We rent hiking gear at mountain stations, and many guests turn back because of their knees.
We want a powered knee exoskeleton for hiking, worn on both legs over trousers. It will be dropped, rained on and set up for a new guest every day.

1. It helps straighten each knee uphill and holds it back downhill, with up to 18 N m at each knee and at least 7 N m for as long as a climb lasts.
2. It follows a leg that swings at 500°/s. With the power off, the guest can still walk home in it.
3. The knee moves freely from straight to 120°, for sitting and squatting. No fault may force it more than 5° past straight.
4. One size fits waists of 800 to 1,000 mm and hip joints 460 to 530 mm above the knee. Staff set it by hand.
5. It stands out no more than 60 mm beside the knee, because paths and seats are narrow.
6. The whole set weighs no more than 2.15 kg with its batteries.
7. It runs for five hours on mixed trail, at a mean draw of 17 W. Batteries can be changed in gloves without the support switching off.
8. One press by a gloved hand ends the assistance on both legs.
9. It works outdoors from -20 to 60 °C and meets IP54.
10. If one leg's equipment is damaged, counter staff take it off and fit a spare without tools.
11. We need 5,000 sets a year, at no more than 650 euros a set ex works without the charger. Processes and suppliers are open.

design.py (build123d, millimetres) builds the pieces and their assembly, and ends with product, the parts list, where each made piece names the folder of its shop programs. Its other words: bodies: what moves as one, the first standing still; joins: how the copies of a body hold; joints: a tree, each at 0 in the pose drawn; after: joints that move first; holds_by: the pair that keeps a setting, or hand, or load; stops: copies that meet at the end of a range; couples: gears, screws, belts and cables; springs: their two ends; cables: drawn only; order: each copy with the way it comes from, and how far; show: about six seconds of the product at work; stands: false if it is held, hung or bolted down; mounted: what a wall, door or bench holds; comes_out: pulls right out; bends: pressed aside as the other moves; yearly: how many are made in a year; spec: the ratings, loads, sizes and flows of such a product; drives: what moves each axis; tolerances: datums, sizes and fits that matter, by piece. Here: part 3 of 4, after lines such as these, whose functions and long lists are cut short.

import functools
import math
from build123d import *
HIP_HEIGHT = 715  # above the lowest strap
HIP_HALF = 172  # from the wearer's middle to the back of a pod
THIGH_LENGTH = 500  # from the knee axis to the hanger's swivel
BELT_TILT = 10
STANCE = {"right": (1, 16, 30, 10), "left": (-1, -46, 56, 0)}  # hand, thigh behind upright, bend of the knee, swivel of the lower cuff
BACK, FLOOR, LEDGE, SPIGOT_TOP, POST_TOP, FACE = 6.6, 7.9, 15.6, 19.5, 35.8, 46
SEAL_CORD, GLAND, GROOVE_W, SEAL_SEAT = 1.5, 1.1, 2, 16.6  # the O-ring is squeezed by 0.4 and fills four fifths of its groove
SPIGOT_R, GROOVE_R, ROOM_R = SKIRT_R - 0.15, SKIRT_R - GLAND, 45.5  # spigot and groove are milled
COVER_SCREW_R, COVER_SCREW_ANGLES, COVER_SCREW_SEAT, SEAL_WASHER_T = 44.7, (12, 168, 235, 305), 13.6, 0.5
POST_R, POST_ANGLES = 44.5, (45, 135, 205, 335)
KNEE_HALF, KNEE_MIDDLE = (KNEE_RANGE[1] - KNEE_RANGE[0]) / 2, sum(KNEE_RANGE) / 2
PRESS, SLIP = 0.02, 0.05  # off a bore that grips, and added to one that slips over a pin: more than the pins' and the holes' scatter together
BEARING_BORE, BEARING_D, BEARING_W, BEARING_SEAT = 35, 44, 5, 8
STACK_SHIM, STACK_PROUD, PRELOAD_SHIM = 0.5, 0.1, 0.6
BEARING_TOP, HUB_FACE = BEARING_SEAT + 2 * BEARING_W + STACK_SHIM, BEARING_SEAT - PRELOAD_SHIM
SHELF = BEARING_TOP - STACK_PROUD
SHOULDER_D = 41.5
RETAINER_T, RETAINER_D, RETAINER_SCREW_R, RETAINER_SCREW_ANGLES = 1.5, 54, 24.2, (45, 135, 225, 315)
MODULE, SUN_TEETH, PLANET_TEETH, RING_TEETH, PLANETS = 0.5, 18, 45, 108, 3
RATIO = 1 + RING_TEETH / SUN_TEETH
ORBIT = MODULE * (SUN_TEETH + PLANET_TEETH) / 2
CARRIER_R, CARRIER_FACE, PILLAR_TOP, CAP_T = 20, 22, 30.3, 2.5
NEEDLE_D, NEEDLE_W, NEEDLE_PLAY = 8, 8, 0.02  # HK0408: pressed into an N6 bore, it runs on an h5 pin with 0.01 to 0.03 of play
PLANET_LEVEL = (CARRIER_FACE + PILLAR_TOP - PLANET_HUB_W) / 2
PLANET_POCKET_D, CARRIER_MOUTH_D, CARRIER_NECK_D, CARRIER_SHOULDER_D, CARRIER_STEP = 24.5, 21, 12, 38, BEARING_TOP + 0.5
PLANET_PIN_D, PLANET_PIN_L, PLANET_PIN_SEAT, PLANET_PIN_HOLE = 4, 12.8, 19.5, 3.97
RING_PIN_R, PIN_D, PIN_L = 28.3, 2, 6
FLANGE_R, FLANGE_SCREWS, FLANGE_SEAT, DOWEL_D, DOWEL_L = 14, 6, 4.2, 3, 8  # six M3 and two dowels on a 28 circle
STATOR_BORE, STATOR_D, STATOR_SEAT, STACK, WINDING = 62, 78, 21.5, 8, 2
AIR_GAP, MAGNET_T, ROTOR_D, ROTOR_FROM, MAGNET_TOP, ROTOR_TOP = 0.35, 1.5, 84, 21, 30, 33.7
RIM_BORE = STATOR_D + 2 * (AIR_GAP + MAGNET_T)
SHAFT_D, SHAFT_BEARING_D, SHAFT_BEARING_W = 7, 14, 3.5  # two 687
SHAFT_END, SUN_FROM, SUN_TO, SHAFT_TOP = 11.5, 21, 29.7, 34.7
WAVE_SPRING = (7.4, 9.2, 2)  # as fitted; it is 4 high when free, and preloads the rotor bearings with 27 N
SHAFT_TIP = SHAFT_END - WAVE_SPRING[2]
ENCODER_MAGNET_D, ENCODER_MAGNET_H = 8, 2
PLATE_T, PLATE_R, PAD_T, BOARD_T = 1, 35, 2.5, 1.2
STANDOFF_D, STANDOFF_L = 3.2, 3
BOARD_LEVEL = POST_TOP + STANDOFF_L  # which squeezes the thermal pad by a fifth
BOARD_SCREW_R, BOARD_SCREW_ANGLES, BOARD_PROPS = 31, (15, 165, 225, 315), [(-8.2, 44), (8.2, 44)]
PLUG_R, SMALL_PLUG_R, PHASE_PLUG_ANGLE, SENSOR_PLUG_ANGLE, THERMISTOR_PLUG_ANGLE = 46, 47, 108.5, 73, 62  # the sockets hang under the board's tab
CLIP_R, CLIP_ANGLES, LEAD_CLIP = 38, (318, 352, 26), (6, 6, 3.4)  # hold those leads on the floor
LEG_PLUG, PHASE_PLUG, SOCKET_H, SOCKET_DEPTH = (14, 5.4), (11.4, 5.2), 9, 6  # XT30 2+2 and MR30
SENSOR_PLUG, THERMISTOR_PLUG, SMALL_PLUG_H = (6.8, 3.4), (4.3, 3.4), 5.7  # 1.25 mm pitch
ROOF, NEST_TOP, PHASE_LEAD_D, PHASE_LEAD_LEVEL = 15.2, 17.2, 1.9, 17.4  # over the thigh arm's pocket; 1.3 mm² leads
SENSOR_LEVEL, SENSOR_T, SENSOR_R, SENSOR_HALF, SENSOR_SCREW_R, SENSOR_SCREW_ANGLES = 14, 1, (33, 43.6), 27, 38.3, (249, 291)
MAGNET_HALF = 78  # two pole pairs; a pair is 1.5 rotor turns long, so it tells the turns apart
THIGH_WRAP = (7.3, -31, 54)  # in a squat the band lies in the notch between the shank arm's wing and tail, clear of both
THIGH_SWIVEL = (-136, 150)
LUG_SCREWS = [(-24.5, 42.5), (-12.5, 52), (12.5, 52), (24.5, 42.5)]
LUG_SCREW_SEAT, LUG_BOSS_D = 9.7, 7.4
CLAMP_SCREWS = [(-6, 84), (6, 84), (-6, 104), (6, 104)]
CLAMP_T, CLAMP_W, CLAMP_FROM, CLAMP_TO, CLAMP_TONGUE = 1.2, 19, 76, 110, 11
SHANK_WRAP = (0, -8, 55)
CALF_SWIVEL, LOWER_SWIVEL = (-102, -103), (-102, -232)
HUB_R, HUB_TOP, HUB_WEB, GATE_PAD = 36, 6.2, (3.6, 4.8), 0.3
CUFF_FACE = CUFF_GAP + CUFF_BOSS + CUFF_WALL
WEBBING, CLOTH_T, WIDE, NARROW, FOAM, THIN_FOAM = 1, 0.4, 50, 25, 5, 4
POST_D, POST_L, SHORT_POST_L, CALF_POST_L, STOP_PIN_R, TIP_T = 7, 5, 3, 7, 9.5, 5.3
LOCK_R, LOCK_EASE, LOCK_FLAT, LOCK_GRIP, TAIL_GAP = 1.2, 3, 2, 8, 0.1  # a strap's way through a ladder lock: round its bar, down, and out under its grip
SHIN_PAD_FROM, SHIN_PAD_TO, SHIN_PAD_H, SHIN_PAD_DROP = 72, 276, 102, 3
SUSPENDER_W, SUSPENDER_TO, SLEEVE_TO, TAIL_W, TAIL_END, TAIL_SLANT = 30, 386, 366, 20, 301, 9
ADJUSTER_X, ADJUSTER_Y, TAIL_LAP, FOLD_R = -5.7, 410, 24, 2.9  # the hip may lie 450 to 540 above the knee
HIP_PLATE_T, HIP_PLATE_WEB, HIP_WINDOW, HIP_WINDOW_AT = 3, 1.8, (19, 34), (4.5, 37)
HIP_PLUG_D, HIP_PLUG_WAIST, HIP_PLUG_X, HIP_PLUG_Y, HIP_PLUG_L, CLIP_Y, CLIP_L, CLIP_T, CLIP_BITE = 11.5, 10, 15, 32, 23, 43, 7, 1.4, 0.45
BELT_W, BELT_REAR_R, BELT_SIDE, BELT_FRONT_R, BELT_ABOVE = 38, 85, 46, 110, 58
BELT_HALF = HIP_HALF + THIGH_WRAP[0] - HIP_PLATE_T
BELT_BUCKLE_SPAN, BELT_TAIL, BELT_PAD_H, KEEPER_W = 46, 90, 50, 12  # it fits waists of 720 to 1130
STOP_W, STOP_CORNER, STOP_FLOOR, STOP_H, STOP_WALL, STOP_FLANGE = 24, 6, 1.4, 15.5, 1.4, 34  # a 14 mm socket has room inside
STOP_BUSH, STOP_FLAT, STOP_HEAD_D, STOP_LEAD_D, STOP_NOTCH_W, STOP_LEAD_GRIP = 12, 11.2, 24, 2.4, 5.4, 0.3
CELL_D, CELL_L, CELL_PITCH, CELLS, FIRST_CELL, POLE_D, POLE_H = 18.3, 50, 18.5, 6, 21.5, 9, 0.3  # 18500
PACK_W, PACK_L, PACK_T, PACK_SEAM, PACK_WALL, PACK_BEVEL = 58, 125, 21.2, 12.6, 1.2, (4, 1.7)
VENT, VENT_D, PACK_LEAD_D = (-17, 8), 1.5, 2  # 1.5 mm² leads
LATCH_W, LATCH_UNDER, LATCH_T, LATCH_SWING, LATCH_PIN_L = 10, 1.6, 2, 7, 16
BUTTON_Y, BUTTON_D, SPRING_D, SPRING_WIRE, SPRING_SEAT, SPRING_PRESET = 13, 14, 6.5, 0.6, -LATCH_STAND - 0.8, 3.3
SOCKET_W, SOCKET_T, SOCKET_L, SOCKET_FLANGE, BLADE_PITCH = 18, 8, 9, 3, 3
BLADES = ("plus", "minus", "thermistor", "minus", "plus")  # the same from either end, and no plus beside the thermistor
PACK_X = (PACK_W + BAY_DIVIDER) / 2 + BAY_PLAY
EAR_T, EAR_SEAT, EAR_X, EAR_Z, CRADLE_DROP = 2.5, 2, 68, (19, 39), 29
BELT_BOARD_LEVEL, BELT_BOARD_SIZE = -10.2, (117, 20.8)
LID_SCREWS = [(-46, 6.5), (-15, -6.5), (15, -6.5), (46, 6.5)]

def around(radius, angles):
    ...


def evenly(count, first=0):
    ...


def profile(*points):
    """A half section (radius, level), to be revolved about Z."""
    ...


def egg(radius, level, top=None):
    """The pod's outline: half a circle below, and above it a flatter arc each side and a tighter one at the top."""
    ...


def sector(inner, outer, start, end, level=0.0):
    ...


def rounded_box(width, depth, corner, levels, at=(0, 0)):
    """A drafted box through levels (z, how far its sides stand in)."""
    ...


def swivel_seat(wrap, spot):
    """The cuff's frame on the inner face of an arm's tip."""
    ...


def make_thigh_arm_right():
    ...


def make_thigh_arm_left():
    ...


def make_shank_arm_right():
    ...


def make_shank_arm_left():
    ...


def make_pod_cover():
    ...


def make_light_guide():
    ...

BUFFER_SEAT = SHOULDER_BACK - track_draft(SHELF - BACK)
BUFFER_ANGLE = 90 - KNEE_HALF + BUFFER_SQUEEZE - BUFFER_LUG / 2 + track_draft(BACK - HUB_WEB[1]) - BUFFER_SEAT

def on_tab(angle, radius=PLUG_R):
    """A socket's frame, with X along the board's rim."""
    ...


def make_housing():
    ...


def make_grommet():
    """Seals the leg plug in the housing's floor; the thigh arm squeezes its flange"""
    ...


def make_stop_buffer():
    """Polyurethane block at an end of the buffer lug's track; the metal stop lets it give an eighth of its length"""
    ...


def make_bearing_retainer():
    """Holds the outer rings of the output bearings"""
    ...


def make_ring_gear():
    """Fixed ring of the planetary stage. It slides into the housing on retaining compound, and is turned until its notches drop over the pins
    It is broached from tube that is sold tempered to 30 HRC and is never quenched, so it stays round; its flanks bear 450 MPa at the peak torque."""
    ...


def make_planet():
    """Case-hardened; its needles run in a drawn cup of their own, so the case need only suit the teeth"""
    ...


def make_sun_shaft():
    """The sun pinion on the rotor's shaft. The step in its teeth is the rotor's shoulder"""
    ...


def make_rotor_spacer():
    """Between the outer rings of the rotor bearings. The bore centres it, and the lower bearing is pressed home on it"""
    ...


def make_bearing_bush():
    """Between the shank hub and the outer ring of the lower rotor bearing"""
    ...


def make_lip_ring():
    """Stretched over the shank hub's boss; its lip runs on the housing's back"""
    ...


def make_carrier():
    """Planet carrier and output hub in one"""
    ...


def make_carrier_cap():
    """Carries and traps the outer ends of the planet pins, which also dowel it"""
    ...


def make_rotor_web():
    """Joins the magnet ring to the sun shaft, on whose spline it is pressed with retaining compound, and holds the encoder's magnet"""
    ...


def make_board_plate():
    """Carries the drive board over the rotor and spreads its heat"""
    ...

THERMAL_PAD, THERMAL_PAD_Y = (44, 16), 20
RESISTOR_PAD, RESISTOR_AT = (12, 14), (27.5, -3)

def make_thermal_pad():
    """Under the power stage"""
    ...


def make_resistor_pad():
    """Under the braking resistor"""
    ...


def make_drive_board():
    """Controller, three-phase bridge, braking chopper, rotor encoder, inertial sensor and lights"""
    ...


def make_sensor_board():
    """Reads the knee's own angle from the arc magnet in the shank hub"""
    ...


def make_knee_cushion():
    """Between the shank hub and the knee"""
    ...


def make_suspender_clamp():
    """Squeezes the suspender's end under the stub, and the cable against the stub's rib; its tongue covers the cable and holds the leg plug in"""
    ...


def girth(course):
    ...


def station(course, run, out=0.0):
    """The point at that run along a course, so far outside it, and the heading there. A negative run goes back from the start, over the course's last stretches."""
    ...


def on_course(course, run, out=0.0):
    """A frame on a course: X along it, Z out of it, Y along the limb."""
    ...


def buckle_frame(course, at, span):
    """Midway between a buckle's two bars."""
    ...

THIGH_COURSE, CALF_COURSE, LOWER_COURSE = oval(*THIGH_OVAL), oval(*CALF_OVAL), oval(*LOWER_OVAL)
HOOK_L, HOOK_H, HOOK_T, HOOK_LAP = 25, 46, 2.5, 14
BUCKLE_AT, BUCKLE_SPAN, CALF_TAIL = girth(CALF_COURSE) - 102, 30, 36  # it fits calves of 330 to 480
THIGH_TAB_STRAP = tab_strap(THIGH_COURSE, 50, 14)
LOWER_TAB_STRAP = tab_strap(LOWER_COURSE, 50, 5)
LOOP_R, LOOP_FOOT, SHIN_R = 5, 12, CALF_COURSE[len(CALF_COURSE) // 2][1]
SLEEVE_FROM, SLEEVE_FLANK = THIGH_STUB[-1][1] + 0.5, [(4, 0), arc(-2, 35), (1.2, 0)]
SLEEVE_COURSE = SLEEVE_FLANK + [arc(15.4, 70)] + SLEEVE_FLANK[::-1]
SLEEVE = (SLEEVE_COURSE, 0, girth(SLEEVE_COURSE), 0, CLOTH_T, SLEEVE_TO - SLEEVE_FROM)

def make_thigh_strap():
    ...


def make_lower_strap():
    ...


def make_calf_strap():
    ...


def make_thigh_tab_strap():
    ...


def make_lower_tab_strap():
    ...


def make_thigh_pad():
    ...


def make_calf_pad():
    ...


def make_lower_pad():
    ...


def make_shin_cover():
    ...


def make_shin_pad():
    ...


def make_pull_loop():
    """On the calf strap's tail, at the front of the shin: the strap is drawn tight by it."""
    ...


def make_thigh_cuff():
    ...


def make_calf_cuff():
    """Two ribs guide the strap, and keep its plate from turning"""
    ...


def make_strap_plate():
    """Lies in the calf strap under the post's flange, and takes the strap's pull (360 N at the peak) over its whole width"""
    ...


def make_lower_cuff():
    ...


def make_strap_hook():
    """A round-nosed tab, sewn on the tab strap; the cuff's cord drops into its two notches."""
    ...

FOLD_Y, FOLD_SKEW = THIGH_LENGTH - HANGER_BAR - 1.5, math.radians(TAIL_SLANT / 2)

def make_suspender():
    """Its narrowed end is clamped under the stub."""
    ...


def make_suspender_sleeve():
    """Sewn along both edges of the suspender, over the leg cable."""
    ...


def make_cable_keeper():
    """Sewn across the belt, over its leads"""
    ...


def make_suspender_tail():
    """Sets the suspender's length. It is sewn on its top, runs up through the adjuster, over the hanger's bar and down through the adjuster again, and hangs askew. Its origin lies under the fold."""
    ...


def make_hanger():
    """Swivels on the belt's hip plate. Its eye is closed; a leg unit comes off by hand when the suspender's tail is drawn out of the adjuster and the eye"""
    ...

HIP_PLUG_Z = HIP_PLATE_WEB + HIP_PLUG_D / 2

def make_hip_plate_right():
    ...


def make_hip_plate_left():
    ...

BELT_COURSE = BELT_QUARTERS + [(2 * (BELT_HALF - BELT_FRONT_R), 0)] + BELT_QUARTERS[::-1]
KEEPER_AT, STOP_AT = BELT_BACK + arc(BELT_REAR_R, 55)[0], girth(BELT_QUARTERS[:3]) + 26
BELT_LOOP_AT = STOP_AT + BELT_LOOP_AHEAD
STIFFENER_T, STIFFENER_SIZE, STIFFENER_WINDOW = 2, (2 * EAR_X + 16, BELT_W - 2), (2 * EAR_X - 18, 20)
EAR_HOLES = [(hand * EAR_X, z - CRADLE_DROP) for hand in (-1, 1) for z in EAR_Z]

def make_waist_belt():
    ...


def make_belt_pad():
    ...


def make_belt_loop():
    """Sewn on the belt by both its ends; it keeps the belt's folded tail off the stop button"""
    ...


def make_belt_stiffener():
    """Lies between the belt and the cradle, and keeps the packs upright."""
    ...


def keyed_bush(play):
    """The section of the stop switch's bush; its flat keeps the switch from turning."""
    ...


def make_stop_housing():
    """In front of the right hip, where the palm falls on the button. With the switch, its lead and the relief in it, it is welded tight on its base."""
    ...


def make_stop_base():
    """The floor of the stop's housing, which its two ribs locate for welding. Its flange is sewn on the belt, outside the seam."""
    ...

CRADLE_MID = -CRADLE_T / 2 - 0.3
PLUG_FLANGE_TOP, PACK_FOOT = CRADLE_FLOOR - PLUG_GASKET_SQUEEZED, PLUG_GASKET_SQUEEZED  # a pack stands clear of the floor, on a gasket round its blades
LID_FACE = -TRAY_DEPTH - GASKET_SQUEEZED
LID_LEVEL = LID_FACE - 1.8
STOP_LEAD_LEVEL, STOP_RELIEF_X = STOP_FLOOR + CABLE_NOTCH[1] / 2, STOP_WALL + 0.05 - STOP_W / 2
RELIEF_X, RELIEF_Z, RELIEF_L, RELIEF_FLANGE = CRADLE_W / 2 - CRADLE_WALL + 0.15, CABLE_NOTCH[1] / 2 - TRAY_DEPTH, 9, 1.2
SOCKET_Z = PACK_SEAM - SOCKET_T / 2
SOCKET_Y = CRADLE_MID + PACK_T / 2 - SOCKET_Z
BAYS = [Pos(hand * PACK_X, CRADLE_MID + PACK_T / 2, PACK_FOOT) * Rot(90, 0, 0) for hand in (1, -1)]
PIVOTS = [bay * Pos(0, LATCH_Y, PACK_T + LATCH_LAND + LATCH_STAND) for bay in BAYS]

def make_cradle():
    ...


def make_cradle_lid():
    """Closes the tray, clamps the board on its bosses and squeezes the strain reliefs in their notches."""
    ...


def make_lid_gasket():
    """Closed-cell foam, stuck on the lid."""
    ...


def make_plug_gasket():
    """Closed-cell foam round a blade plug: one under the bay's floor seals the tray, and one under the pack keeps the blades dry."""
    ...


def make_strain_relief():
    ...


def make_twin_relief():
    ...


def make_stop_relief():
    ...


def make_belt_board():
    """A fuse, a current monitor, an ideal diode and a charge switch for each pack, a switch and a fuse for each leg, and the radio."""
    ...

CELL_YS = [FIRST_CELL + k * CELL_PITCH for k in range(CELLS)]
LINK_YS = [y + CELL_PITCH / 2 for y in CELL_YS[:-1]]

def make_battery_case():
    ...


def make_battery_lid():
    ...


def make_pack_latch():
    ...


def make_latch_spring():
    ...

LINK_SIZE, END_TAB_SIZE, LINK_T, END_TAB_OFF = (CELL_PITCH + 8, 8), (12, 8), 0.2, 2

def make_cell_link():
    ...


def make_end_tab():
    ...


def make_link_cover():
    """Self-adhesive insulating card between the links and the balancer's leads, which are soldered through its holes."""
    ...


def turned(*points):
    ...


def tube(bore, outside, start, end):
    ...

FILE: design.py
def screw(size, length, head, key, depth, top=0.0):
    """head: its outline from the shank outward and up; key: the socket across flats."""
    r = size / 2
    with BuildPart() as part:
        revolve(profile((0, -length), (r - 0.12 * size, -length), (r, 0.12 * size - length), *head, (0, top)), Axis.Z)
        with BuildSketch(Plane.XY.offset(top)):
            RegularPolygon(key / 2, 6, major_radius=False)
        extrude(amount=-depth, mode=Mode.SUBTRACT)
    return part.part


def pan_screw(length):
    return screw(2, length, [(1, 0), (2, 0), (2, 0.7), (1.2, 1.6)], 1.4, 0.9, 1.6)


def tapping_screw(length):
    return screw(2.2, length, [(1.1, 0), (2.1, 0), (2.1, 1), (1.4, 1.8)], 1.5, 1, 1.8)


def button_screw(length):
    return screw(4, length, [(2, 0), (3.8, 0), (3.8, 0.35), (3.45, 0.9), (1.6, 2.2)], 2.5, 1.3, 2.2)


def cap_screw(length):
    return screw(3, length, [(1.5, 0), (2.75, 0), (2.75, 2.7), (2.5, 3)], 2.5, 1.6, 3)


def sunk_screw(size, length):
    return screw(size, length, [(size / 2, -0.62 * size), (1.12 * size, 0)], 0.63 * size, 0.4 * size)


def dowel(d, length):
    lead = d / 10
    return turned((0, 0), (d / 2 - lead, 0), (d / 2, lead), (d / 2, length - lead), (d / 2 - lead, length), (0, length))


def bearing_rings(bore, outside, width):
    """Inner and outer ring; the balls aren't drawn."""
    middle = (bore + outside) / 2
    return tube(bore, middle - 0.05, 0, width), tube(middle + 0.05, outside, 0, width)


def binding_post(length):
    """A flanged sleeve nut, M4; it stands on z = 0."""
    return turned((2, 0), (POST_D / 2 - 0.3, 0), (POST_D / 2, 0.3), (POST_D / 2, length), (6.5, length), (6.5, length + 0.8), (6, length + 1.2), (2, length + 1.2))


def make_standoff():
    """Self-clinching, M2; the plate's underside is at z = 0."""
    r = (STANDOFF_D + PRESS) / 2
    return turned((1, -0.3), (2.1, -0.3), (2.1, 0), (r, 0), (r, STANDOFF_L), (1, STANDOFF_L))


def make_grooved_pin():
    """Its grooves swell one end, which bites into the cradle."""
    r = PIN_D / 2
    return turned((0, 0), (r - 0.2, 0), (r, 0.2), (r, LATCH_PIN_L - 3), (r + 0.02, LATCH_PIN_L - 0.2), (r - 0.2, LATCH_PIN_L), (0, LATCH_PIN_L))


def make_adjuster():
    """A cam buckle, shut on both runs of the suspender's tail; its origin lies under the first run."""
    with BuildPart() as buckle:
        add(rounded_box(SUSPENDER_W + 6, 16, 3, [(-1.2, 0), (2 * (FOLD_R + WEBBING) + 0.6, 0), (2 * (FOLD_R + WEBBING) + 1.4, 0.8)]))
        with Locations((0, 0, WEBBING / 2), (0, 0, 2 * FOLD_R + 1.5 * WEBBING)):
            Box(SUSPENDER_W + 2, 18, WEBBING - 0.06, mode=Mode.SUBTRACT)
    return buckle.part


def make_stator():
    """36 teeth on a yoke, each with its coil."""
    yoke = STATOR_BORE / 2 + 1.9
    with BuildPart() as stator:
        with BuildSketch(Plane.XY.offset(STATOR_SEAT)):
            Circle(STATOR_D / 2)
            Circle(STATOR_BORE / 2, mode=Mode.SUBTRACT)
            with PolarLocations(STATOR_D / 2 - 1.5, 36, 5):
                Rectangle(4.6, 1.2, mode=Mode.SUBTRACT)
        extrude(amount=STACK)
        for level, rise in ((STATOR_SEAT, -WINDING), (STATOR_SEAT + STACK, WINDING)):
            with BuildSketch(Plane.XY.offset(level)):
                with PolarLocations(yoke + 2.7, 36):
                    Rectangle(5, 4.6)
            extrude(amount=rise)
    return stator.part


def make_magnet_ring():
    """A steel rim with 42 magnets."""
    with BuildPart() as ring:
        with BuildSketch(Plane.XY.offset(ROTOR_FROM)):
            Circle(ROTOR_D / 2)
            Circle(STATOR_D / 2 + AIR_GAP, mode=Mode.SUBTRACT)
            with PolarLocations(STATOR_D / 2 + AIR_GAP, 42):
                Rectangle(2 * MAGNET_T - 0.2, 0.8, mode=Mode.SUBTRACT)
        extrude(amount=MAGNET_TOP - ROTOR_FROM)
        add(tube(RIM_BORE, ROTOR_D, MAGNET_TOP, ROTOR_TOP))
    return ring.part


def make_cover_seal():
    """An O-ring as it lies in its groove, before the cover squeezes it."""
    middle, level = GROOVE_R + SEAL_CORD / 2, SEAL_SEAT + GROOVE_W / 2
    with BuildPart() as seal:
        with BuildSketch(Plane.XZ):
            with Locations((-middle, level)):
                Circle(SEAL_CORD / 2)
        sweep(path=egg(middle, level).outer_wire())
    return seal.part


def make_lead_clip():
    """Self-adhesive. The leads run along Y, and are slipped under its tongue from the side."""
    wide, long, high = LEAD_CLIP
    with BuildPart() as clip:
        Box(wide, long, 0.8, align=(Align.CENTER, Align.CENTER, Align.MIN))
        with BuildSketch(Plane.XZ):
            Polygon((-2.4, 0.8), (-2.4, high), (2.4, high), (2.4, 1.3), (1.7, 1.3), (1.7, high - 0.8), (-1.6, high - 0.8), (-1.6, 0.8), align=None)
        extrude(amount=long / 3, both=True)
    return clip.part


def make_arc_magnet():
    with BuildPart() as magnet:
        extrude(sector(HUB_R - 4.6, HUB_R - 1.6, -MAGNET_HALF, MAGNET_HALF), amount=1.2)
    return magnet.part


def plug(width, depth, height=SMALL_PLUG_H):
    """A small keyed plug in its socket; the socket stands on z = 0."""
    with BuildPart() as pair:
        with BuildSketch():
            RectangleRounded(width, depth, min(depth, width) / 4)
        extrude(amount=height / 2)
        with BuildSketch(Plane.XY.offset(height / 2)):
            RectangleRounded(width - 0.6, depth - 0.6, min(depth, width) / 5)
        extrude(amount=height / 2)
    return pair.part


def plug_nose(size, play):
    """What enters a socket; two cut corners key it."""
    with BuildPart() as nose:
        with BuildSketch() as section:
            Rectangle(*(side - 1.5 + 2 * play for side in size))
            chamfer(section.vertices().group_by(Axis.X)[-1], 1.1)
        extrude(amount=SOCKET_DEPTH + play)
    return nose.part


def board_socket(size):
    """It hangs under the drive board, in the pod's levels."""
    with BuildPart() as socket:
        add(rounded_box(*size, 1.3, [(BOARD_LEVEL - SOCKET_H, 0), (BOARD_LEVEL, 0)]))
        add(Pos(0, 0, BOARD_LEVEL - SOCKET_H) * plug_nose(size, 0.04), mode=Mode.SUBTRACT)
    return socket.part


def moulded_plug(size, foot):
    """An overmoulded plug for such a socket; its lead leaves at right angles, just above that level."""
    with BuildPart() as part:
        add(rounded_box(*size, 1.3, [(foot, 0), (BOARD_LEVEL - SOCKET_H, 0)]))
        add(Pos(0, 0, BOARD_LEVEL - SOCKET_H) * plug_nose(size, 0))
    return part.part

def make_hip_socket():
    """Its mouth is at z = 0, and it has a waist for a clip."""
    r, waist, middle = HIP_PLUG_D / 2, HIP_PLUG_WAIST / 2, CLIP_Y - HIP_PLUG_Y
    low, high = middle - CLIP_L / 2 - 0.3, middle + CLIP_L / 2 + 0.3
    return turned((0, 7), (3.8, 7), (3.8, 0), (r, 0), (r, low), (waist, low), (waist, high), (r, high), (r, high + 3), (3.8, HIP_PLUG_L), (0, HIP_PLUG_L))


def make_hip_plug():
    r = HIP_PLUG_D / 2
    return turned((0, -HIP_PLUG_L), (3.6, -HIP_PLUG_L), (4, -16), (r, -12), (r, 0), (3.78, 0), (3.78, 6.9), (0, 6.9))


def buckle_halves(course, at, span, webbing):
    """A side-release buckle along X, with a ladder lock at each end: the socket, and the plug with its three prongs."""
    wide, body, thick = webbing + 7, span / 2 - LOCK_R - WEBBING - 0.6, 0.08 * webbing + 5.4
    mouth, level = body - 4, thick / 2 - 2.5
    bar, grip = (buckle_frame(course, at, span).inverse() * on_course(course, at + span / 2 + run, out).location for run, out in ((0, LOCK_R), (LOCK_GRIP, TAIL_GAP + WEBBING - 0.03)))
    with BuildPart() as lock:
        with Locations(*[((body - 1 + grip.position.X + 2.2) / 2, hand * (wide / 2 - 1.9), 0) for hand in (-1, 1)]):
            Box(grip.position.X + 3.2 - body, 2.8, 4.6)
        with Locations(bar):
            Cylinder(LOCK_R + 0.03, wide - 2, rotation=(90, 0, 0))
        with Locations(grip):
            Box(2.4, wide - 2, 2.2, align=(Align.CENTER, Align.CENTER, Align.MIN))
    with BuildPart() as socket:
        add(rounded_box(body + mouth, wide, 2, [(-2.5, 0.8), (-1.5, 0), (thick - 3.5, 0), (thick - 2.5, 1)], at=((mouth - body) / 2, 0)))
        add(Rot(0, 0, 180) * lock.part)
        with Locations((mouth, 0, level)):
            Box(2 * (body + mouth - 2), wide - 3, thick - 3, mode=Mode.SUBTRACT)
        with Locations(*[(-0.3 * body, hand * wide / 2, level) for hand in (-1, 1)]):
            Box(0.7 * body, 5, thick - 3, mode=Mode.SUBTRACT)
    with BuildPart() as prongs:
        add(rounded_box(body - mouth - 0.1, wide - 0.6, 1, [(-2.5, 0), (thick - 3.5, 0)], at=((body + mouth + 0.1) / 2, 0)))
        add(lock.part)
        for y in (2.9 - wide / 2, 0, wide / 2 - 2.9):
            with Locations((mouth + 1, y, level)):
                Box(mouth + 1 + 0.6 * body, 2.4, thick - 3.2, align=(Align.MAX, Align.CENTER, Align.CENTER))
        with Locations(*[(-0.3 * body, hand * (wide / 2 - 1.4), level) for hand in (-1, 1)]):
            Box(0.7 * body - 0.4, 1.6, thick - 3.2)
    return socket.part, prongs.part


def blades(play):
    with BuildPart() as row:
        with GridLocations(BLADE_PITCH, 0, len(BLADES), 1):
            Box(0.6 + play, 4 + play, 12 + 2 * play)
    return row.part


def make_blade_plug():
    """In the cradle's levels."""
    with BuildPart() as part:
        with Locations((0, 0, BELT_BOARD_LEVEL + BOARD_T)):
            Box(SOCKET_W, SOCKET_T, PACK_FOOT - 0.2 - BELT_BOARD_LEVEL - BOARD_T, align=(Align.CENTER, Align.CENTER, Align.MIN))
        with Locations((0, 0, PLUG_FLANGE_TOP)):
            Box(SOCKET_W + 2 * SOCKET_FLANGE, SOCKET_T + 2 * SOCKET_FLANGE, 1.2, align=(Align.CENTER, Align.CENTER, Align.MAX))
        add(Pos(0, 0, PACK_FOOT) * blades(0))
    return part.part


def make_blade_socket():
    with BuildPart() as part:
        Box(SOCKET_W, SOCKET_T, SOCKET_L, align=(Align.CENTER, Align.CENTER, Align.MIN))
        add(blades(0.04), mode=Mode.SUBTRACT)
    return part.part


def make_protection_board():
    """The blade socket's tails are soldered into its back, pole for pole as BLADES lists them."""
    with BuildPart() as part:
        Box(PACK_W - 4, 1, 15.4, align=(Align.CENTER, Align.MIN, Align.CENTER))
        Box(44, 2.8, 12, align=(Align.CENTER, Align.MIN, Align.CENTER))
    return part.part


def make_cell():
    """Its plus pole is at the top."""
    r, shoulder = CELL_D / 2, CELL_L - POLE_H
    return turned((0, 0), (r - 0.5, 0), (r, 0.5), (r, shoulder - 0.5), (r - 0.5, shoulder), (POLE_D / 2, shoulder), (POLE_D / 2, CELL_L), (0, CELL_L))


def make_stop_button():
    """A mushroom switch, sealed on the panel by its collar, and under it the socket for its lead, in the levels of its housing."""
    collar, head, low = STOP_BUSH / 2 + 1.5, STOP_HEAD_D / 2, STOP_LEAD_LEVEL + THERMISTOR_PLUG[1] / 2
    with BuildPart() as switch:
        extrude(Pos(0, 0, low) * keyed_bush(0), amount=STOP_H - low)
        revolve(profile((0, STOP_H), (collar, STOP_H), (collar, STOP_H + 2), (4.5, STOP_H + 2), (4.5, STOP_H + 5), (head, STOP_H + 5), (head, STOP_H + 7.5), (head - 3, STOP_H + 9.5), (0, STOP_H + 10.5)), Axis.Z)
        with Locations((2, 0, STOP_LEAD_LEVEL)):
            Box(4, *THERMISTOR_PLUG)
    return switch.part


def make_panel_nut():
    with BuildPart() as nut:
        with BuildSketch():
            RegularPolygon(7, 6, major_radius=False)
            Circle(STOP_BUSH / 2, mode=Mode.SUBTRACT)
        extrude(amount=2)
    return nut.part


# ---------------------------------------------------------------- the set as it is worn


class Leg:
    """The frames of one leg unit. The left one is turned half round about the vertical, so its X points backward."""

    def __init__(self, name):
        self.name, self.index = name, list(STANCE).index(name)
        self.hand, self.swing, self.bend, swivel = STANCE[name]
        side = Plane((0, -self.hand * HIP_HALF, HIP_HEIGHT), x_dir=(self.hand, 0, 0), z_dir=(0, -self.hand, 0)).location
        turn = -self.hand * self.bend
        self.hip = side * Rot(0, 0, -self.hand * BELT_TILT)
        self.pod = side * Rot(0, 0, -self.hand * self.swing) * Pos(0, -THIGH_LENGTH, 0)
        self.shank = self.pod * Rot(0, 0, turn)
        self.rotor = self.pod * Rot(0, 0, RATIO * turn)
        self.pins = [self.shank * Rot(0, 0, a) * Pos(ORBIT, 0, 0) for a in evenly(PLANETS)]
        self.planets = [pin * Rot(0, 0, -turn * RING_TEETH / PLANET_TEETH) for pin in self.pins]
        self.seats = [self.seat(self.pod, THIGH_WRAP, THIGH_SWIVEL), self.seat(self.shank, SHANK_WRAP, CALF_SWIVEL), self.seat(self.shank, SHANK_WRAP, LOWER_SWIVEL)]
        self.swivels = (0, 0, swivel)
        self.thigh_cuff, self.calf_cuff, self.lower_cuff = self.cuffs = [seat * Pos(CUFF_FACE, 0, 0) * Rot(angle, 0, 0) for seat, angle in zip(self.seats, self.swivels)]
        self.hooks = [frame * on_course(lay[0], lay[2], WEBBING).location * Pos(HOOK_L - HOOK_LAP, 0, 0) * Rot(0, 0, 180) for frame, lay in ((self.thigh_cuff, THIGH_TAB_STRAP), (self.lower_cuff, LOWER_TAB_STRAP))]
        self.buckle = self.calf_cuff * buckle_frame(CALF_COURSE, BUCKLE_AT, BUCKLE_SPAN)
        self.stub = self.pod * Pos(0, 0, THIGH_WRAP[0])
        self.hanger = self.stub * Pos(0, THIGH_LENGTH, 0.1)
        self.hip_plate = self.hip * Pos(0, 0, BELT_HALF - HIP_HALF)
        self.hip_plug = self.hip_plate * Pos(-self.hand * HIP_PLUG_X, HIP_PLUG_Y, HIP_PLUG_Z) * Rot(-90, 0, 0)

    def seat(self, frame, wrap, spot):
        plane, flip = swivel_seat(wrap, spot), lambda v: (self.hand * v.X, v.Y, v.Z)
        return frame * Plane(flip(plane.origin), x_dir=flip(plane.x_dir), z_dir=(0, self.hand, 0)).location

    def own(self, piece, count=1):
        """The names of this leg's copies of a piece."""
        return [f"{piece}-{self.index * count + k + 1}" for k in range(count)]

    def one(self, piece, k=0, count=1):
        return self.own(piece, count)[k]


RIGHT, LEFT = LEGS = [Leg(name) for name in STANCE]
BELT = Pos(0, 0, HIP_HEIGHT) * Rot(0, BELT_TILT, 0) * Pos(-BELT_REAR_R - BELT_SIDE / 2, 0, BELT_ABOVE)
CRADLE = BELT * Pos(-STIFFENER_T, 0, -CRADLE_DROP) * Rot(0, 0, -90)
PACKS, LATCHES = [CRADLE * bay for bay in BAYS], [CRADLE * pivot for pivot in PIVOTS]
BELT_LOOP_SPOT = BELT * on_course(BELT_COURSE, BELT_LOOP_AT).location
BELT_BUCKLE, STOP = BELT * buckle_frame(BELT_COURSE, girth(BELT_COURSE) / 2, BELT_BUCKLE_SPAN), BELT * on_course(BELT_COURSE, STOP_AT).location
RELIEFS = {hand: CRADLE * Plane((hand * RELIEF_X, CRADLE_MID, RELIEF_Z), x_dir=(0, 1, 0), z_dir=(hand, 0, 0)).location for hand in (1, -1)}
OVER, FORWARD, BACKWARD = Rot(180, 0, 0), Rot(0, 90, 0), Rot(0, -90, 0)  # turn a part's Z down, toward +X, toward -X
LOOP_PLACE = Pos(station(CALF_COURSE, girth(CALF_COURSE) / 2 + LOOP_FOOT, TAIL_GAP + WEBBING)[0]) * Rot(0, 0, math.degrees(LOOP_FOOT / SHIN_R))
ARCH = Pos(station(SLEEVE_COURSE, SLEEVE[2])[0].Y / 2, 0, CLOTH_T) * Plane((0, 0, 0), x_dir=(0, 0, -1), z_dir=(0, 1, 0)).location  # stands a sleeve or keeper over a cable that runs along Y

if __name__ == "__main__":
    housing, cover, light_guide, grommet, buffer, retainer = make_housing(), make_pod_cover(), make_light_guide(), make_grommet(), make_stop_buffer(), make_bearing_retainer()
    ring, planet, sun, spacer, carrier, cap, web = make_ring_gear(), make_planet(), make_sun_shaft(), make_rotor_spacer(), make_carrier(), make_carrier_cap(), make_rotor_web()
    plate, thermal_pad, drive_board, sensor_board, cushion, clamp = make_board_plate(), make_thermal_pad(), make_drive_board(), make_sensor_board(), make_knee_cushion(), make_suspender_clamp()
    stator, magnet_ring, cover_seal, lip_ring, arc_magnet = make_stator(), make_magnet_ring(), make_cover_seal(), make_lip_ring(), make_arc_magnet()
    thigh_cuff, calf_cuff, thigh_pad, calf_pad, shin_cover, shin_pad, hook = make_thigh_cuff(), make_calf_cuff(), make_thigh_pad(), make_calf_pad(), make_shin_cover(), make_shin_pad(), make_strap_hook()
    thigh_strap, thigh_tab, calf_strap, lower_strap, lower_tab, pull_loop = make_thigh_strap(), make_thigh_tab_strap(), make_calf_strap(), make_lower_strap(), make_lower_tab_strap(), make_pull_loop()
    lower_cuff, lower_pad = make_lower_cuff(), make_lower_pad()
    suspender, sleeve, tail, hanger = make_suspender(), make_suspender_sleeve(), make_suspender_tail(), make_hanger()
    case, lid, link, latch, spring, latch_pin = make_battery_case(), make_battery_lid(), make_cell_link(), make_pack_latch(), make_latch_spring(), make_grooved_pin()
    output_inner, output_outer = bearing_rings(BEARING_BORE, BEARING_D, BEARING_W)
    rotor_inner, rotor_outer = bearing_rings(SHAFT_D, SHAFT_BEARING_D, SHAFT_BEARING_W)
    output_levels, rotor_levels = (BEARING_SEAT, BEARING_TOP - BEARING_W), (SHAFT_END, SUN_FROM - SHAFT_BEARING_W)
    stack_shim, preload_shim = tube(SHOULDER_D - 1, BEARING_D - 0.1, 0, STACK_SHIM), tube(BEARING_BORE + 0.1, CARRIER_SHOULDER_D, 0, PRELOAD_SHIM)
    wave_spring, lead_clip, washer, seal_washer = tube(*WAVE_SPRING[:2], SHAFT_TIP, SHAFT_END), make_lead_clip(), tube(4.3, 9, 0, 0.8), tube(2.2, 4.5, 0, SEAL_WASHER_T)
    resistor_pad, strap_plate, keeper, end_tab, link_cover = make_resistor_pad(), make_strap_plate(), make_cable_keeper(), make_end_tab(), make_link_cover()
    pole_ring, vent_patch = tube(POLE_D + 1, 18, 0, 0.25), tube(0, 6, -0.15, 0)
    standoff, bush, adjuster, plug_gasket, m2_short, tapping_long = make_standoff(), make_bearing_bush(), make_adjuster(), make_plug_gasket(), pan_screw(4), tapping_screw(16)
    needles, cell, encoder_magnet = tube(PLANET_PIN_D + NEEDLE_PLAY, NEEDLE_D, 0, NEEDLE_W), make_cell(), tube(0, ENCODER_MAGNET_D, 0, ENCODER_MAGNET_H)
    small_pin, stout_pin, planet_pin = dowel(PIN_D, PIN_L), dowel(DOWEL_D, DOWEL_L), dowel(PLANET_PIN_D, PLANET_PIN_L)
    m2, tapping, m3_cap, m3_sunk, m4_long, m4_short = pan_screw(5), tapping_screw(13), cap_screw(8), sunk_screw(3, 8), button_screw(10), button_screw(6)
    m4_cuff, m4_hip, post, short_post, calf_post = sunk_screw(4, 10), sunk_screw(4, 8), binding_post(POST_L), binding_post(SHORT_POST_L), binding_post(CALF_POST_L)
    leg_socket, leg_plug, phase_socket, phase_plug = board_socket(LEG_PLUG), moulded_plug(LEG_PLUG, THIGH_WRAP[0] - WEBBING), board_socket(PHASE_PLUG), moulded_plug(PHASE_PLUG, ROOF)
    sensor_plug, two_pole_plug, hip_socket, hip_plug = plug(*SENSOR_PLUG), plug(*THERMISTOR_PLUG), make_hip_socket(), make_hip_plug()
    calf_socket, calf_prongs = buckle_halves(CALF_COURSE, BUCKLE_AT, BUCKLE_SPAN, NARROW)
    belt_socket, belt_prongs = buckle_halves(BELT_COURSE, girth(BELT_COURSE) / 2, BELT_BUCKLE_SPAN, BELT_W)
    blade_plug, blade_socket, protection = make_blade_plug(), make_blade_socket(), make_protection_board()
    poles = [pack * Pos(0, y, PACK_T / 2) * (FORWARD, BACKWARD)[k % 2] * Pos(0, 0, CELL_L / 2) for pack in PACKS for k, y in enumerate(CELL_YS)]
    level = lambda z: Pos(0, 0, z)
    spots = lambda radius, angles, z: [Pos(x, y, z) for x, y in around(radius, angles)]
    assembly = Compound(children=[
        BELT * make_waist_belt(),  # Waist belt-1
        BELT * make_belt_pad(),  # Belt pad-1
        CRADLE * Pos(0, STIFFENER_T, CRADLE_DROP) * Rot(90, 0, 0) * make_belt_stiffener(),  # Belt stiffener-1
        BELT_BUCKLE * belt_socket,  # Belt buckle socket-1
        BELT_BUCKLE * belt_prongs,  # Belt buckle plug-1
        BELT_LOOP_SPOT * BACKWARD * make_belt_loop(),  # Belt loop-1
        RIGHT.hip_plate * make_hip_plate_right(),  # Right hip plate-1
        LEFT.hip_plate * make_hip_plate_left(),  # Left hip plate-1
        CRADLE * make_cradle(),  # Cradle-1
        CRADLE * Pos(0, CRADLE_MID, 0) * make_cradle_lid(),  # Cradle lid-1
        CRADLE * Pos(0, CRADLE_MID, LID_FACE) * make_lid_gasket(),  # Lid gasket-1
        CRADLE * Pos(0, CRADLE_MID, BELT_BOARD_LEVEL) * make_belt_board(),  # Belt board-1
        STOP * make_stop_base(),  # Stop base-1
        STOP * make_stop_housing(),  # Stop housing-1
        STOP * Pos(STOP_RELIEF_X, 0, STOP_LEAD_LEVEL) * BACKWARD * Rot(0, 0, 90) * make_stop_relief(),  # Stop relief-1
        STOP * make_stop_button(),  # Stop button-1
        STOP * level(STOP_H - STOP_WALL) * OVER * make_panel_nut(),  # Stop button nut-1
        STOP * level(STOP_LEAD_LEVEL) * BACKWARD * Rot(0, 0, 90) * two_pole_plug,  # Stop plug-1
        RELIEFS[1] * make_twin_relief(),  # Twin relief-1
        RELIEFS[-1] * make_strain_relief(),  # Strain relief-1
        *[BELT * on_course(BELT_COURSE, leg.hand * KEEPER_AT).location * Rot(0, 0, 90) * ARCH * keeper for leg in LEGS],  # Cable keeper
        *[leg.hip_plug * hip_socket for leg in LEGS],  # Hip socket
        *[leg.hip_plug * hip_plug for leg in LEGS],  # Hip plug
        *[CRADLE * Pos(hand * PACK_X, SOCKET_Y, 0) * blade_plug for hand in (1, -1)],  # Blade plug
        *[CRADLE * Pos(hand * PACK_X, SOCKET_Y, z) * plug_gasket for z in (PLUG_FLANGE_TOP, 0) for hand in (1, -1)],  # Plug gasket
        *[CRADLE * Pos(x, CRADLE_MID + y, LID_LEVEL) * OVER * seal_washer for x, y in LID_SCREWS],  # Lid washer
        *[CRADLE * Pos(x, CRADLE_MID + y, LID_LEVEL - SEAL_WASHER_T) * OVER * tapping_long for x, y in LID_SCREWS],  # Lid screw
        *[CRADLE * Pos(x, 0, z + CRADLE_DROP) * Rot(-90, 0, 0) * short_post for x, z in EAR_HOLES],  # Belt post
        *[CRADLE * Pos(x, -EAR_SEAT, z + CRADLE_DROP) * Rot(90, 0, 0) * m4_short for x, z in EAR_HOLES],  # Cradle screw
        *[pivot * latch for pivot in LATCHES],  # Pack latch
        *[pivot * Pos(0, BUTTON_Y, SPRING_SEAT) * spring for pivot in LATCHES],  # Latch spring
        *[pivot * turn * level(-LATCH_PIN_L / 2) * latch_pin for pivot, turn in zip(LATCHES, (FORWARD, BACKWARD))],  # Latch pin
        *[pack * case for pack in PACKS],  # Battery case
        *[pack * lid for pack in PACKS],  # Battery lid
        *[pole * level(-CELL_L) * cell for pole in poles],  # Cell
        *[pole * level(-POLE_H) * pole_ring for pole in poles],  # Pole insulator
        *[pack * Pos(0, y, PACK_T / 2) * (FORWARD, BACKWARD)[k % 2] * level(CELL_L / 2) * Rot(0, 0, 90) * link for pack in PACKS for k, y in enumerate(LINK_YS)],  # Cell link
        *[pack * Pos(-CELL_L / 2, y, PACK_T / 2 + side * END_TAB_OFF) * BACKWARD * end_tab for pack in PACKS for y, side in ((CELL_YS[0], 1), (CELL_YS[-1], -1))],  # End tab
        *[pack * Pos(0, sum(CELL_YS) / CELLS, PACK_T / 2) * turn * level(CELL_L / 2 + LINK_T) * Rot(0, 0, 90) * link_cover for pack in PACKS for turn in (FORWARD, BACKWARD)],  # Link cover
        *[pack * Pos(*VENT, PACK_T - PACK_WALL) * vent_patch for pack in PACKS],  # Vent patch
        *[pack * Pos(0, SOCKET_L, PACK_T / 2) * protection for pack in PACKS],  # Protection board
        *[pack * Pos(0, 0, SOCKET_Z) * Rot(-90, 0, 0) * blade_socket for pack in PACKS],  # Blade socket
        *[leg.hanger * hanger for leg in LEGS],  # Hanger
        *[leg.hip_plate * level(HIP_PLATE_T) * post for leg in LEGS],  # Hanger post
        *[leg.hip_plate * level(0.12) * OVER * m4_hip for leg in LEGS],  # Hanger screw
        *[leg.stub * level(-WEBBING) * suspender for leg in LEGS],  # Suspender
        *[leg.stub * Pos(0, (SLEEVE_FROM + SLEEVE_TO) / 2) * ARCH * sleeve for leg in LEGS],  # Suspender sleeve
        *[leg.stub * Pos(ADJUSTER_X, ADJUSTER_Y, -2 * WEBBING) * adjuster for leg in LEGS],  # Suspender adjuster
        *[leg.stub * Pos(0, FOLD_Y, -2 * WEBBING) * tail for leg in LEGS],  # Suspender tail
        *[leg.stub * level(-WEBBING - CLAMP_T) * clamp for leg in LEGS],  # Suspender clamp
        *[leg.stub * Pos(x, y, -WEBBING - CLAMP_T) * OVER * m2 for leg in LEGS for x, y in CLAMP_SCREWS],  # Clamp screw
        RIGHT.pod * make_thigh_arm_right(),  # Right thigh arm-1
        LEFT.pod * make_thigh_arm_left(),  # Left thigh arm-1
        *[leg.pod * Pos(x, y, LUG_SCREW_SEAT) * OVER * m4_long for leg in LEGS for x, y in LUG_SCREWS],  # Thigh arm screw
        *[leg.pod * housing for leg in LEGS],  # Housing
        *[leg.pod * cover for leg in LEGS],  # Pod cover
        *[leg.pod * light_guide for leg in LEGS],  # Light guide
        *[leg.pod * cover_seal for leg in LEGS],  # Cover seal
        *[leg.pod * spot * OVER * seal_washer for leg in LEGS for spot in spots(COVER_SCREW_R, COVER_SCREW_ANGLES, COVER_SCREW_SEAT)],  # Cover washer
        *[leg.pod * spot * OVER * tapping for leg in LEGS for spot in spots(COVER_SCREW_R, COVER_SCREW_ANGLES, COVER_SCREW_SEAT - SEAL_WASHER_T)],  # Cover screw
        *[leg.pod * grommet for leg in LEGS],  # Grommet
        *[leg.pod * Rot(0, 0, 90 + hand * (90 - BUFFER_SEAT - BUFFER_ANGLE / 2)) * buffer for leg in LEGS for hand in (-1, 1)],  # Stop buffer
        *[leg.pod * level(z) * output_outer for leg in LEGS for z in output_levels],  # Output bearing outer ring
        *[leg.shank * level(z) * output_inner for leg in LEGS for z in output_levels],  # Output bearing inner ring
        *[leg.pod * level(BEARING_SEAT + BEARING_W) * stack_shim for leg in LEGS],  # Stack shim
        *[leg.shank * level(HUB_FACE) * preload_shim for leg in LEGS],  # Preload shim
        *[leg.pod * level(BEARING_TOP) * retainer for leg in LEGS],  # Bearing retainer
        *[leg.pod * spot * m2 for leg in LEGS for spot in spots(RETAINER_SCREW_R, RETAINER_SCREW_ANGLES, BEARING_TOP + RETAINER_T)],  # Retainer screw
        *[leg.pod * ring for leg in LEGS],  # Ring gear
        *[leg.pod * spot * small_pin for leg in LEGS for spot in spots(RING_PIN_R, (0, 180), SHELF - PIN_L / 2)],  # Ring pin
        *[leg.pod * stator for leg in LEGS],  # Stator
        *[leg.pod * level(POST_TOP) * plate for leg in LEGS],  # Board plate
        *[leg.pod * spot * m2 for leg in LEGS for spot in spots(POST_R, POST_ANGLES, POST_TOP + PLATE_T)],  # Plate screw
        *[leg.pod * Pos(0, THERMAL_PAD_Y, POST_TOP + PLATE_T) * thermal_pad for leg in LEGS],  # Thermal pad
        *[leg.pod * Pos(*RESISTOR_AT, POST_TOP + PLATE_T) * resistor_pad for leg in LEGS],  # Resistor pad
        *[leg.pod * spot * standoff for leg in LEGS for spot in spots(BOARD_SCREW_R, BOARD_SCREW_ANGLES, POST_TOP)],  # Board standoff
        *[leg.pod * level(BOARD_LEVEL) * drive_board for leg in LEGS],  # Drive board
        *[leg.pod * spot * m2_short for leg in LEGS for spot in spots(BOARD_SCREW_R, BOARD_SCREW_ANGLES, BOARD_LEVEL + BOARD_T)],  # Board screw
        *[leg.pod * on_tab(90) * leg_socket for leg in LEGS],  # Leg socket
        *[leg.pod * on_tab(90) * leg_plug for leg in LEGS],  # Leg plug
        *[leg.pod * on_tab(PHASE_PLUG_ANGLE) * phase_socket for leg in LEGS],  # Phase socket
        *[leg.pod * on_tab(PHASE_PLUG_ANGLE) * phase_plug for leg in LEGS],  # Phase plug
        *[leg.pod * on_tab(SENSOR_PLUG_ANGLE, SMALL_PLUG_R) * level(BOARD_LEVEL) * OVER * sensor_plug for leg in LEGS],  # Sensor plug
        *[leg.pod * on_tab(THERMISTOR_PLUG_ANGLE, SMALL_PLUG_R) * level(BOARD_LEVEL) * OVER * two_pole_plug for leg in LEGS],  # Thermistor plug
        *[leg.pod * level(SENSOR_LEVEL) * sensor_board for leg in LEGS],  # Sensor board
        *[leg.pod * spot * m2 for leg in LEGS for spot in spots(SENSOR_SCREW_R, SENSOR_SCREW_ANGLES, SENSOR_LEVEL + SENSOR_T)],  # Sensor screw
        *[leg.pod * Rot(0, 0, a) * Pos(CLIP_R, 0, FLOOR) * lead_clip for leg in LEGS for a in CLIP_ANGLES],  # Lead clip
        *[leg.rotor * sun for leg in LEGS],  # Sun shaft
        *[leg.rotor * web for leg in LEGS],  # Rotor web
        *[leg.rotor * magnet_ring for leg in LEGS],  # Rotor magnet ring
        *[leg.rotor * level(SHAFT_TOP) * encoder_magnet for leg in LEGS],  # Encoder magnet
        *[leg.rotor * level(z) * rotor_inner for leg in LEGS for z in rotor_levels],  # Rotor bearing inner ring
        *[leg.shank * level(z) * rotor_outer for leg in LEGS for z in rotor_levels],  # Rotor bearing outer ring
        *[leg.shank * level(SHAFT_END + SHAFT_BEARING_W) * spacer for leg in LEGS],  # Rotor spacer
        *[leg.rotor * wave_spring for leg in LEGS],  # Wave spring
        *[leg.rotor * level(SHAFT_TIP) * OVER * washer for leg in LEGS],  # Shaft washer
        *[leg.rotor * level(SHAFT_TIP - 0.8) * OVER * m4_short for leg in LEGS],  # Shaft screw
        *[leg.shank * level(HUB_FACE) * bush for leg in LEGS],  # Bearing bush
        *[leg.shank * carrier for leg in LEGS],  # Planet carrier
        *[leg.shank * level(PILLAR_TOP) * cap for leg in LEGS],  # Carrier cap
        *[leg.shank * spot * m3_sunk for leg in LEGS for spot in spots(ORBIT, evenly(PLANETS, 180 / PLANETS), PILLAR_TOP + CAP_T)],  # Cap screw
        *[pin * level(PLANET_PIN_SEAT) * planet_pin for leg in LEGS for pin in leg.pins],  # Planet pin
        *[place * level(PLANET_LEVEL) * needles for leg in LEGS for place in leg.planets],  # Needle bearing
        *[place * level(PLANET_LEVEL) * planet for leg in LEGS for place in leg.planets],  # Planet gear
        RIGHT.shank * make_shank_arm_right(),  # Right shank arm-1
        LEFT.shank * make_shank_arm_left(),  # Left shank arm-1
        *[leg.shank * spot * OVER * m3_cap for leg in LEGS for spot in spots(FLANGE_R, evenly(FLANGE_SCREWS), FLANGE_SEAT)],  # Shank arm screw
        *[leg.shank * spot * stout_pin for leg in LEGS for spot in spots(FLANGE_R, (90, 270), HUB_FACE - DOWEL_L / 2)],  # Flange dowel
        *[leg.shank * lip_ring for leg in LEGS],  # Lip ring

        *[leg.shank * Rot(0, 0, 270 + leg.hand * KNEE_MIDDLE) * level(HUB_WEB[1]) * arc_magnet for leg in LEGS],  # Knee encoder magnet
        *[leg.shank * OVER * cushion for leg in LEGS],  # Knee cushion
        *[seat * FORWARD * post for leg in LEGS for seat in leg.seats[::2]],  # Swivel post
        *[leg.seats[1] * FORWARD * calf_post for leg in LEGS],  # Calf post
        *[seat * BACKWARD * level(TIP_T) * m4_cuff for leg in LEGS for seat in leg.seats],  # Swivel screw
        *[seat * Pos(-4.5, -STOP_PIN_R, 0) * FORWARD * stout_pin for leg in LEGS for seat in leg.seats],  # Swivel pin
        *[leg.thigh_cuff * thigh_cuff for leg in LEGS],  # Thigh cuff
        *[leg.thigh_cuff * thigh_pad for leg in LEGS],  # Thigh pad
        *[leg.thigh_cuff * thigh_strap for leg in LEGS],  # Thigh strap
        *[leg.thigh_cuff * thigh_tab for leg in LEGS],  # Thigh tab strap
        *[leg.calf_cuff * calf_cuff for leg in LEGS],  # Calf cuff
        *[leg.calf_cuff * calf_pad for leg in LEGS],  # Calf pad
        *[leg.calf_cuff * calf_strap for leg in LEGS],  # Calf strap
        *[leg.calf_cuff * FORWARD * Rot(0, 0, 90) * level(WEBBING) * strap_plate for leg in LEGS],  # Strap plate
        *[leg.calf_cuff * level(-leg.hand * SHIN_PAD_DROP) * shin_cover for leg in LEGS],  # Shin cover
        *[leg.calf_cuff * level(-leg.hand * SHIN_PAD_DROP) * shin_pad for leg in LEGS],  # Shin pad
        *[leg.calf_cuff * LOOP_PLACE * pull_loop for leg in LEGS],  # Pull loop
        *[leg.buckle * calf_socket for leg in LEGS],  # Calf buckle socket
        *[leg.buckle * calf_prongs for leg in LEGS],  # Calf buckle plug
        *[leg.lower_cuff * lower_cuff for leg in LEGS],  # Lower cuff
        *[leg.lower_cuff * lower_pad for leg in LEGS],  # Lower pad
        *[leg.lower_cuff * lower_strap for leg in LEGS],  # Lower strap
        *[leg.lower_cuff * lower_tab for leg in LEGS],  # Lower tab strap
        *[place * hook for leg in LEGS for place in leg.hooks],  # Strap hook
    ])


# ---------------------------------------------------------------- the product


def made(folder, material, finish, **more):
    return {"folder": folder, "material": material, "finish": finish, **more}


def bought(name, material=None, finish=None, grams=None, **more):
    return {"bought": name, **{key: value for key, value in (("material", material), ("finish", finish), ("grams", grams)) if value}, **more}


def tapped_through(length):
    return [{"male": False, "d": 4, "pitch": 0.7, "from": [0, 0, 0], "to": [0, 0, length + 1.2]}]


GREY, GREY_PLASTIC, BLACK, CLOTH = "#4b545e paint", "#434b55 plastic", "#1b1c20 plastic", "#17181c fabric"
STAINLESS, BLACK_ZINC = "stainless steel", "black zinc flake"
CAST, GEAR_STEEL, NYLON = "aluminium A380", "case-hardening steel 16MnCr5", "PA6-GF30"
OUTPUT_BEARING, ROTOR_BEARING = "thin-section ball bearing 6707-2RS 35x44x5", "ball bearing 687 7x14x3.5"
MOTOR = "frameless brushless outer-rotor motor 78x8, 36N42P, 24 V, 1.3 N m rated, 2.8 N m peak, with thermistor"
LEG_CONNECTOR, PHASE_CONNECTOR = "keyed plug and socket XT30 2+2, 15 A, 30 A peak, plug overmoulded", "keyed plug and socket MR30, 3 poles, 15 A, 30 A peak, plug overmoulded"
HIP_CONNECTOR = "keyed push-pull cable plug and socket, 2+2 poles, 15 A, IP67"
PIECES = {
    "Housing": made("housing", CAST, GREY),
    "Right thigh arm": made("thigh_arm_right", CAST, GREY),
    "Left thigh arm": made("thigh_arm_left", CAST, GREY),
    "Right shank arm": made("shank_arm_right", CAST, GREY),
    "Left shank arm": made("shank_arm_left", CAST, GREY),
    "Pod cover": made("pod_cover", "PC-ABS", GREY_PLASTIC),
    "Light guide": made("light_guide", "PC", "clear"),
    "Grommet": made("grommet", "rubber EPDM", "black rubber"),
    "Strain relief": made("strain_relief", "rubber EPDM", "black rubber"),
    "Twin relief": made("twin_relief", "rubber EPDM", "black rubber"),
    "Stop relief": made("stop_relief", "rubber EPDM", "black rubber"),
    "Lip ring": made("lip_ring", "rubber NBR", "black rubber"),
    "Stop buffer": made("stop_buffer", "TPU", "black rubber"),
    "Bearing retainer": made("bearing_retainer", "aluminium 5052-H32", "aluminium"),
    "Ring gear": made("ring_gear", "alloy steel 42CrMo4", "steel"),
    "Planet gear": made("planet", GEAR_STEEL, "steel"),
    "Sun shaft": made("sun_shaft", GEAR_STEEL, "steel"),
    "Rotor spacer": made("rotor_spacer", "aluminium 6061-T6", "aluminium"),
    "Bearing bush": made("bearing_bush", "aluminium 6061-T6", "aluminium"),
    "Planet carrier": made("carrier", "aluminium 7075-T6", "aluminium"),
    "Carrier cap": made("carrier_cap", "aluminium 7075-T6", "aluminium"),
    "Rotor web": made("rotor_web", CAST, "aluminium"),
    "Board plate": made("board_plate", "aluminium 5052-H32", "aluminium"),
    "Thermal pad": made("thermal_pad", "silicone", "#8fa6c4 rubber"),
    "Resistor pad": made("resistor_pad", "silicone", "#8fa6c4 rubber"),
    "Drive board": made("drive_board", "FR4", "green"),
    "Sensor board": made("sensor_board", "FR4", "green"),
    "Belt board": made("belt_board", "FR4", "green"),
    "Knee cushion": made("knee_cushion", "foam", CLOTH),
    "Suspender clamp": made("suspender_clamp", "aluminium 5052-H32", "black anodised aluminium"),
    "Thigh cuff": made("thigh_cuff", "PA6", "#2c3138 plastic"),
    "Calf cuff": made("calf_cuff", "PA6", "#2c3138 plastic"),
    "Lower cuff": made("lower_cuff", "PA6", "#2c3138 plastic"),
    "Strap plate": made("strap_plate", "aluminium 5052-H32", "black anodised aluminium"),
    "Strap hook": made("strap_hook", "PA6", "#6d6a76 plastic"),
    "Hanger": made("hanger", NYLON, BLACK),
    "Right hip plate": made("hip_plate_right", "PA6", BLACK),
    "Left hip plate": made("hip_plate_left", "PA6", BLACK),
    "Stop housing": made("stop_housing", "PA6", BLACK),
    "Stop base": made("stop_base", "PA6", BLACK),
    **{name: made(name.lower().replace(" ", "_"), "foam", CLOTH) for name in ("Thigh pad", "Calf pad", "Lower pad", "Shin pad", "Belt pad")},
    **{name: made(name.lower().replace(" ", "_"), "fabric", CLOTH) for name in ("Thigh strap", "Thigh tab strap", "Calf strap", "Lower strap", "Lower tab strap", "Shin cover", "Pull loop", "Suspender", "Suspender sleeve", "Cable keeper", "Belt loop", "Waist belt")},
    "Suspender tail": made("suspender_tail", "fabric", "#2b2e38 fabric"),
    "Belt stiffener": made("belt_stiffener", "PP", BLACK),
    "Cradle": made("cradle", NYLON, BLACK),
    "Cradle lid": made("cradle_lid", NYLON, BLACK),
    "Lid gasket": made("lid_gasket", "foam", "black rubber"),
    "Plug gasket": made("plug_gasket", "foam", "black rubber"),
    "Battery case": made("battery_case", "PC-ABS V0", GREY_PLASTIC),
    "Battery lid": made("battery_lid", "PC-ABS V0", GREY_PLASTIC),
    "Pack latch": made("pack_latch", NYLON, BLACK),  # glass-filled, so that it doesn't creep under its spring
    "Latch spring": made("latch_spring", "stainless steel 304", "stainless steel"),
    "Cell link": made("cell_link", "nickel silver", "nickel"),
    "End tab": made("end_tab", "nickel silver", "nickel"),
    "Link cover": made("link_cover", "card", "#6f8f7a paper"),
    "Stator": bought(MOTOR, "steel", "copper", 86),
    "Rotor magnet ring": bought(MOTOR, "steel", "blackened steel", 50),
    "Output bearing outer ring": bought(OUTPUT_BEARING, "steel", "steel", 8),
    "Output bearing inner ring": bought(OUTPUT_BEARING, "steel", "steel", 7),
    "Rotor bearing outer ring": bought(ROTOR_BEARING, "steel", "steel", 1.3),
    "Rotor bearing inner ring": bought(ROTOR_BEARING, "steel", "steel", 0.8),
    "Needle bearing": bought("drawn-cup needle bearing HK0408 4x8x8", "steel", "steel", 1.6),
    "Planet pin": bought("hardened ground bearing roller 4h5x12.8", "steel", "steel", 1.3),
    "Stack shim": bought("bearing shim 40.5x44, graded 0.5 to 0.75 in steps of 0.05", "steel", "steel", 0.9),
    "Preload shim": bought("bearing preload shim 35x38, graded 0.4 to 0.9 in steps of 0.01", "steel", "steel", 0.8),
    "Wave spring": bought("crest-to-crest wave spring 7.4x9.2, free height 4, 27 N at 2", "stainless spring steel 301", STAINLESS, 0.15),
    "Lead clip": bought("self-adhesive wire clip 6x6", "PA6", "white plastic", 0.06),
    "Cover seal": bought("O-ring 98x1.5 NBR 50 Shore A", "rubber NBR", "black rubber", 0.7),
    "Encoder magnet": bought("diametric NdFeB encoder magnet 8x2", "NdFeB", "nickel", 0.75),
    "Knee encoder magnet": bought("bonded NdFeB encoder arc magnet R34, two pole pairs", "NdFeB", "blackened steel", 2.2),
    "Board standoff": bought("self-clinching standoff M2x3", "stainless steel 304", STAINLESS, 0.15, threads=[{"male": False, "d": 2, "pitch": 0.4, "from": [0, 0, -0.3], "to": [0, 0, STANDOFF_L]}]),
    **{name: bought("nylon sealing washer 2.2x4.5x0.5", "PA6", "white plastic", 0.01) for name in ("Cover washer", "Lid washer")},
    "Leg socket": bought(LEG_CONNECTOR, "PA6", "yellow plastic", 0.9),
    "Leg plug": bought(LEG_CONNECTOR, "PA6", BLACK, 2),
    "Phase socket": bought(PHASE_CONNECTOR, "PA6", "yellow plastic", 0.8),
    "Phase plug": bought(PHASE_CONNECTOR, "PA6", BLACK, 1.4),
    "Hip socket": bought(HIP_CONNECTOR, "PA6", BLACK, 3),
    "Hip plug": bought(HIP_CONNECTOR, "PA6", BLACK, 3.5),
    "Sensor plug": bought("keyed plug and socket, 4 poles, 1.25 mm pitch", "PA6", "white plastic", 0.2),
    **{name: bought("keyed plug and socket, 2 poles, 1.25 mm pitch", "PA6", "white plastic", 0.1) for name in ("Thermistor plug", "Stop plug")},
    "Pole insulator": bought("self-adhesive insulating ring for 18 mm cells, 18x10x0.25", "card", "#6f8f7a paper", 0.05),
    "Vent patch": bought("self-adhesive vent membrane on a PET carrier, 6 mm", "PET", "white plastic", 0.01),
    "Cell": bought("lithium-ion cell 18500, 3.6 V 2 Ah, 10 A peak", "steel", "#3c6fb0 plastic", 33),
    "Protection board": bought("6S 10 A lithium protection module with balancer and thermistor", "FR4", "green", 5),
    "Blade plug": bought("battery blade connector, 5 poles, 15 A", "PA6", BLACK, 2),
    "Blade socket": bought("battery blade connector, 5 poles, 15 A", "PA6", BLACK, 2),
    "Stop button": bought("latching mushroom stop switch, normally closed, M12 bush with a flat, 24 mm head, 30 V 1 A, IP65", "PA6", "red plastic", 6, threads=[{"male": True, "d": STOP_BUSH, "pitch": 0.75, "from": [0, 0, STOP_H], "to": [0, 0, STOP_H - 8]}]),
    "Stop button nut": bought("panel nut M12x0.75", "brass C360", "nickel", 1, threads=[{"male": False, "d": STOP_BUSH, "pitch": 0.75, "from": [0, 0, 0], "to": [0, 0, 2]}]),
    "Calf buckle socket": bought("side-release buckle 25 mm, ladder lock at both ends", "acetal (POM)", "#39434a plastic", 4),
    "Calf buckle plug": bought("side-release buckle 25 mm, ladder lock at both ends", "acetal (POM)", BLACK, 2.8),
    "Belt buckle socket": bought("side-release buckle 38 mm, ladder lock at both ends", "acetal (POM)", BLACK, 8.8),
    "Belt buckle plug": bought("side-release buckle 38 mm, ladder lock at both ends", "acetal (POM)", BLACK, 4.5),
    "Suspender adjuster": bought("cam buckle 30 mm", "acetal (POM)", BLACK, 4),
